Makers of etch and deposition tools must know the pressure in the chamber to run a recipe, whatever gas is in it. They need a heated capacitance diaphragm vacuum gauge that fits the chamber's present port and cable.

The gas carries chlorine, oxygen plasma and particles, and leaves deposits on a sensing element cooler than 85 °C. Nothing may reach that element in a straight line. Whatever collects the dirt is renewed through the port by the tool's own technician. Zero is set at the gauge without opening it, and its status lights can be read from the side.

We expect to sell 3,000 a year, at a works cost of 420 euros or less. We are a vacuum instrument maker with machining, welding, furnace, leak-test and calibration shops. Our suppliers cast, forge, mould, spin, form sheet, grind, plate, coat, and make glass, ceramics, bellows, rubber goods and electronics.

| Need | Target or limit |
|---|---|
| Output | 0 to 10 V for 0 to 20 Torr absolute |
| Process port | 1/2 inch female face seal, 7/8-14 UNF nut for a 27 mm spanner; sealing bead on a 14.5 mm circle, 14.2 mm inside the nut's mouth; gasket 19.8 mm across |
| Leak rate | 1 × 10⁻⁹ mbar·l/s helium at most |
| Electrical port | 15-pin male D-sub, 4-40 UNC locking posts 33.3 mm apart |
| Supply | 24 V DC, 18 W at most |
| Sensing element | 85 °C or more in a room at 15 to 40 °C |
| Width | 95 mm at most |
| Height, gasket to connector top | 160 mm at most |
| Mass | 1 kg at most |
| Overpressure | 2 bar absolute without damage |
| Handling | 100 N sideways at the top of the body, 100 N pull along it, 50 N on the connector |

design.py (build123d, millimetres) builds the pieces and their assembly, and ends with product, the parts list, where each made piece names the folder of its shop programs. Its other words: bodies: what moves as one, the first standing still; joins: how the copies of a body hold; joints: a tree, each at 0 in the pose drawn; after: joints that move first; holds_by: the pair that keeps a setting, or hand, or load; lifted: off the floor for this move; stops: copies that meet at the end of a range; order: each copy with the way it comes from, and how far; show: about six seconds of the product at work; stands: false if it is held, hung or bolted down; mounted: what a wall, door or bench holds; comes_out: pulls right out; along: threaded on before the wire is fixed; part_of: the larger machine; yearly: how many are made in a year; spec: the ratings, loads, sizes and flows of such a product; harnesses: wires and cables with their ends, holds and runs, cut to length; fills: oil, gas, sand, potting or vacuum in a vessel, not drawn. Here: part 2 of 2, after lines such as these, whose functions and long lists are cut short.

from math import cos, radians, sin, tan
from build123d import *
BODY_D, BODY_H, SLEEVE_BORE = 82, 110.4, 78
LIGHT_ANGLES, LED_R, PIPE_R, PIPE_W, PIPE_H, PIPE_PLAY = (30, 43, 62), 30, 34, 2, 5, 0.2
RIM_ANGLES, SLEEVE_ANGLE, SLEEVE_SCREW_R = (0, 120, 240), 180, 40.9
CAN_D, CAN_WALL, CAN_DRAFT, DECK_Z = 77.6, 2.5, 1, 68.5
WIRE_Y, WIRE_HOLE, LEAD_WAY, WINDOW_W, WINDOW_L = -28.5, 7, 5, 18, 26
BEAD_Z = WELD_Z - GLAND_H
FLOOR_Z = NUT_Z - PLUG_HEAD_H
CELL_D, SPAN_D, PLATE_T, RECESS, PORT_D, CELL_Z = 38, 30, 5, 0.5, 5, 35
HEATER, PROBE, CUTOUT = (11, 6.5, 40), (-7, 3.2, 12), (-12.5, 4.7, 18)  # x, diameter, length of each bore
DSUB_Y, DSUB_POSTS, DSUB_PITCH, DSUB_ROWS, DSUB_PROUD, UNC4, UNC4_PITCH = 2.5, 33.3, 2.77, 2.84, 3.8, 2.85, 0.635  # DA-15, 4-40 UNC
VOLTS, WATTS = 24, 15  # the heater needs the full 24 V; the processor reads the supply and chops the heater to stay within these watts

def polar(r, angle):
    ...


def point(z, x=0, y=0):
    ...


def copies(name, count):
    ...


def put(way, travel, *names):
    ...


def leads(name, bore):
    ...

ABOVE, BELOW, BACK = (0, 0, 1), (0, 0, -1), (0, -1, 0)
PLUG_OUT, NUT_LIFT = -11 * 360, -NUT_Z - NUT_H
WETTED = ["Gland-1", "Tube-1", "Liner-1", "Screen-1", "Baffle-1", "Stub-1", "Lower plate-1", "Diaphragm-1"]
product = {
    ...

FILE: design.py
    "harnesses": [{
        "name": "Oven", "after": "@block",
        "ends": {"heater": leads("Heater-1", HEATER), "probe": leads("Temperature probe-1", PROBE), "cutout": leads("Thermal cutout-1", CUTOUT),
                 "board": {"board": "Power board-1", "ref": "J3", "after": "@power", "fitted_in_place": True}},
        "holds": {"fork": {"at": point(36, 0, -29.2), "along": ABOVE},
                  "deck": {"by": "Grommet-1", "at": point(DECK_Z - CAN_WALL / 2, 0, WIRE_Y), "along": ABOVE, "after": "@chassis"}},
        "runs": [["heater", 26, "fork"], ["probe", 24, "fork"], ["cutout", 27, "fork"],
                 # the loop over the deck lets the wires be threaded while the chassis is held clear of the oven
                 ["fork", 33, "deck", 85, point(77, -14, -24), point(79, 0, -20), point(84, 18, -23), "board"]],
        "wires": [["FEED", "board.1", "cutout.1", "AWG26 red PTFE", 1], ["SAFE", "cutout.2", "board.2", "AWG26 red PTFE", 1],
                  ["SAFE", "board.3", "heater.1", "AWG26 yellow PTFE", 1], ["RETURN", "heater.2", "board.4", "AWG26 yellow PTFE", 1],
                  ["RTD", "board.5", "probe.1", "AWG28 white PTFE", 0.001], ["GND", "probe.2", "board.6", "AWG28 white PTFE", 0.001]],
    }],
    "order": [
        {"group": "lower", "steps": [{"put": ["Lower plate-1"]}, put(BELOW, 10, "Stub-1")]},
        {"group": "upper", "steps": [{"put": ["Upper plate-1"]}, put(ABOVE, 10, *copies("Lead", 3))]},
        {"put": ["@lower"]}, put(ABOVE, 10, "Diaphragm-1"), put(ABOVE, 10, "@upper"),
        put(ABOVE, 35, "Getter spring-1"), put(ABOVE, 35, "Getter-1"), put(ABOVE, 35, "Getter cap-1"),
        put(BELOW, 10, "Tube-1"), put(BELOW, 50, "Support ring-1"), put(BELOW, 70, "Oven cup-1"), put((-1, 0, 0), 45, "Tube clamp-1"),
        {"group": "block", "steps": [{"put": ["Heater block-1"]}, put(BACK, 40, "Heater-1", "Temperature probe-1", "Thermal cutout-1"), put((1, 0, 0), 15, "Set screw-1")]},
        put(BELOW, 45, "@block"), put(BELOW, 45, *copies("Clamp screw", 2)),
        {"group": "base", "steps": [{"put": ["Base-1"]}, put(ABOVE, 15, *copies("Oven post", 3)), *[put(ABOVE, 20, pad) for pad in copies("Bottom insulation", 2)]]},
        put(BELOW, 35, "@base"), put(ABOVE, 25, "Oven lid-1"), put(ABOVE, 65, *copies("Oven screw", 3)),
        {"group": "fitting", "steps": [{"put": ["Gland-1"]}, put(ABOVE, 30, "Nut-1")]},
        put(BELOW, 10, "@fitting"),
        put(ABOVE, 65, "Side insulation-1"), put(ABOVE, 45, "Side insulation-2"), *[put(ABOVE, 20, pad) for pad in copies("Top insulation", 2)],
        {"group": "chassis", "steps": [{"put": ["Chassis-1"]}, put(ABOVE, 20, "Grommet-1")]},
        put(ABOVE, 75, "@chassis"),
        *[put((*polar(1, a), 0), 10, name) for a, name in zip(RIM_ANGLES, copies("Rim screw", 3))],
        {"group": "interface", "steps": [{"put": ["Interface board-1"]}, put(ABOVE, 10, "Link header-1")]},
        put(ABOVE, 20, "@interface"), put(ABOVE, 20, "Shield-1"), put(ABOVE, 20, *copies("Shield screw", 2)),
        {"group": "power", "steps": [{"put": ["Power board-1"]}, put(BELOW, 10, "Link socket-1"), put(ABOVE, 10, "Stack header-1")]},
        put(ABOVE, 15, "@power"), put(ABOVE, 25, *copies("Spacer", 4)),
        {"group": "processor", "steps": [{"put": ["Processor board-1"]}, put(BELOW, 10, "Stack socket-1"), put(ABOVE, 10, "Dsub connector-1", "Jack-1")]},
        put(ABOVE, 15, "@processor"), put(ABOVE, 20, *copies("Board screw", 4)),
        put(ABOVE, 120, "Sleeve-1"), put((*polar(1, SLEEVE_ANGLE), 0), 10, "Sleeve screw-1"),
        {"group": "hood", "steps": [{"put": ["Hood-1"]}, *[put((*polar(1, a), 0), 15, name) for a, name in zip(LIGHT_ANGLES, copies("Light pipe", 3))]]},
        put(ABOVE, 50, "@hood"), put(ABOVE, 15, *copies("Post bush", 2)), put(ABOVE, 15, *copies("Locking post", 2)),
        {"group": "trap", "steps": [{"put": ["Baffle-1"]}, put(BELOW, 25, "Screen-1"), put(BELOW, 25, "Liner-1")]},
        put(BELOW, 65, "@trap"), put(BELOW, 20, "Shipping plug-1"),
    ],
    "show": [{"move": {"plug": PLUG_OUT}, "seconds": 2}, {"move": {"nut.slide": 10}, "seconds": 0.8}, {"move": {"nut.slide": 0, "nut.turn": -1980}, "seconds": 1.7},
             {"light": True, "seconds": 1.5}],
    "fills": [{"in": "Upper plate-1", "of": "vacuum", "litres": 0.0003}],
    "stands": False, "mounted": ["Gland-1"], "part_of": "vacuum process chamber",
    "spec": {
        "size": [BODY_D, BODY_D, BODY_H + DSUB_PROUD - FLOOR_Z], "grams": 899, "volts": VOLTS, "watts": WATTS, "ip": 40, "hot": {"Heater-1": 110},  # for an oven at 100
        "mates": [["Nut-1", "face seal 1/2 female"], ["Dsub connector-1", "D-sub DA-15 male"]],
        "vacuum": WETTED, "wetted": WETTED, "meets": ["Cl2", "O2 plasma"], "mbar": 26.7, "bar": 2.6, "bake_c": 110, "range_c": [10, 50],
        "loads": [{"in": "Tube-1", "bar": 1.6}, {"on": "Dsub connector-1", "newtons": 50, "way": BELOW, "at": point(BODY_H, 0, DSUB_Y)},
                  {"on": "Chassis-1", "newtons": 100, "way": BACK, "at": point(DECK_Z)},
                  {"on": "Sleeve-1", "newtons": 100, "way": ABOVE}],  # pressure, plugging in, a hand against the body, a pull on it
        "flows": [{"of": "process gas", "bar": 1.6, "in": point(BEAD_Z + 1), "out": point(CELL_Z + PLATE_T - 1), "bore": 1}],
    },
}
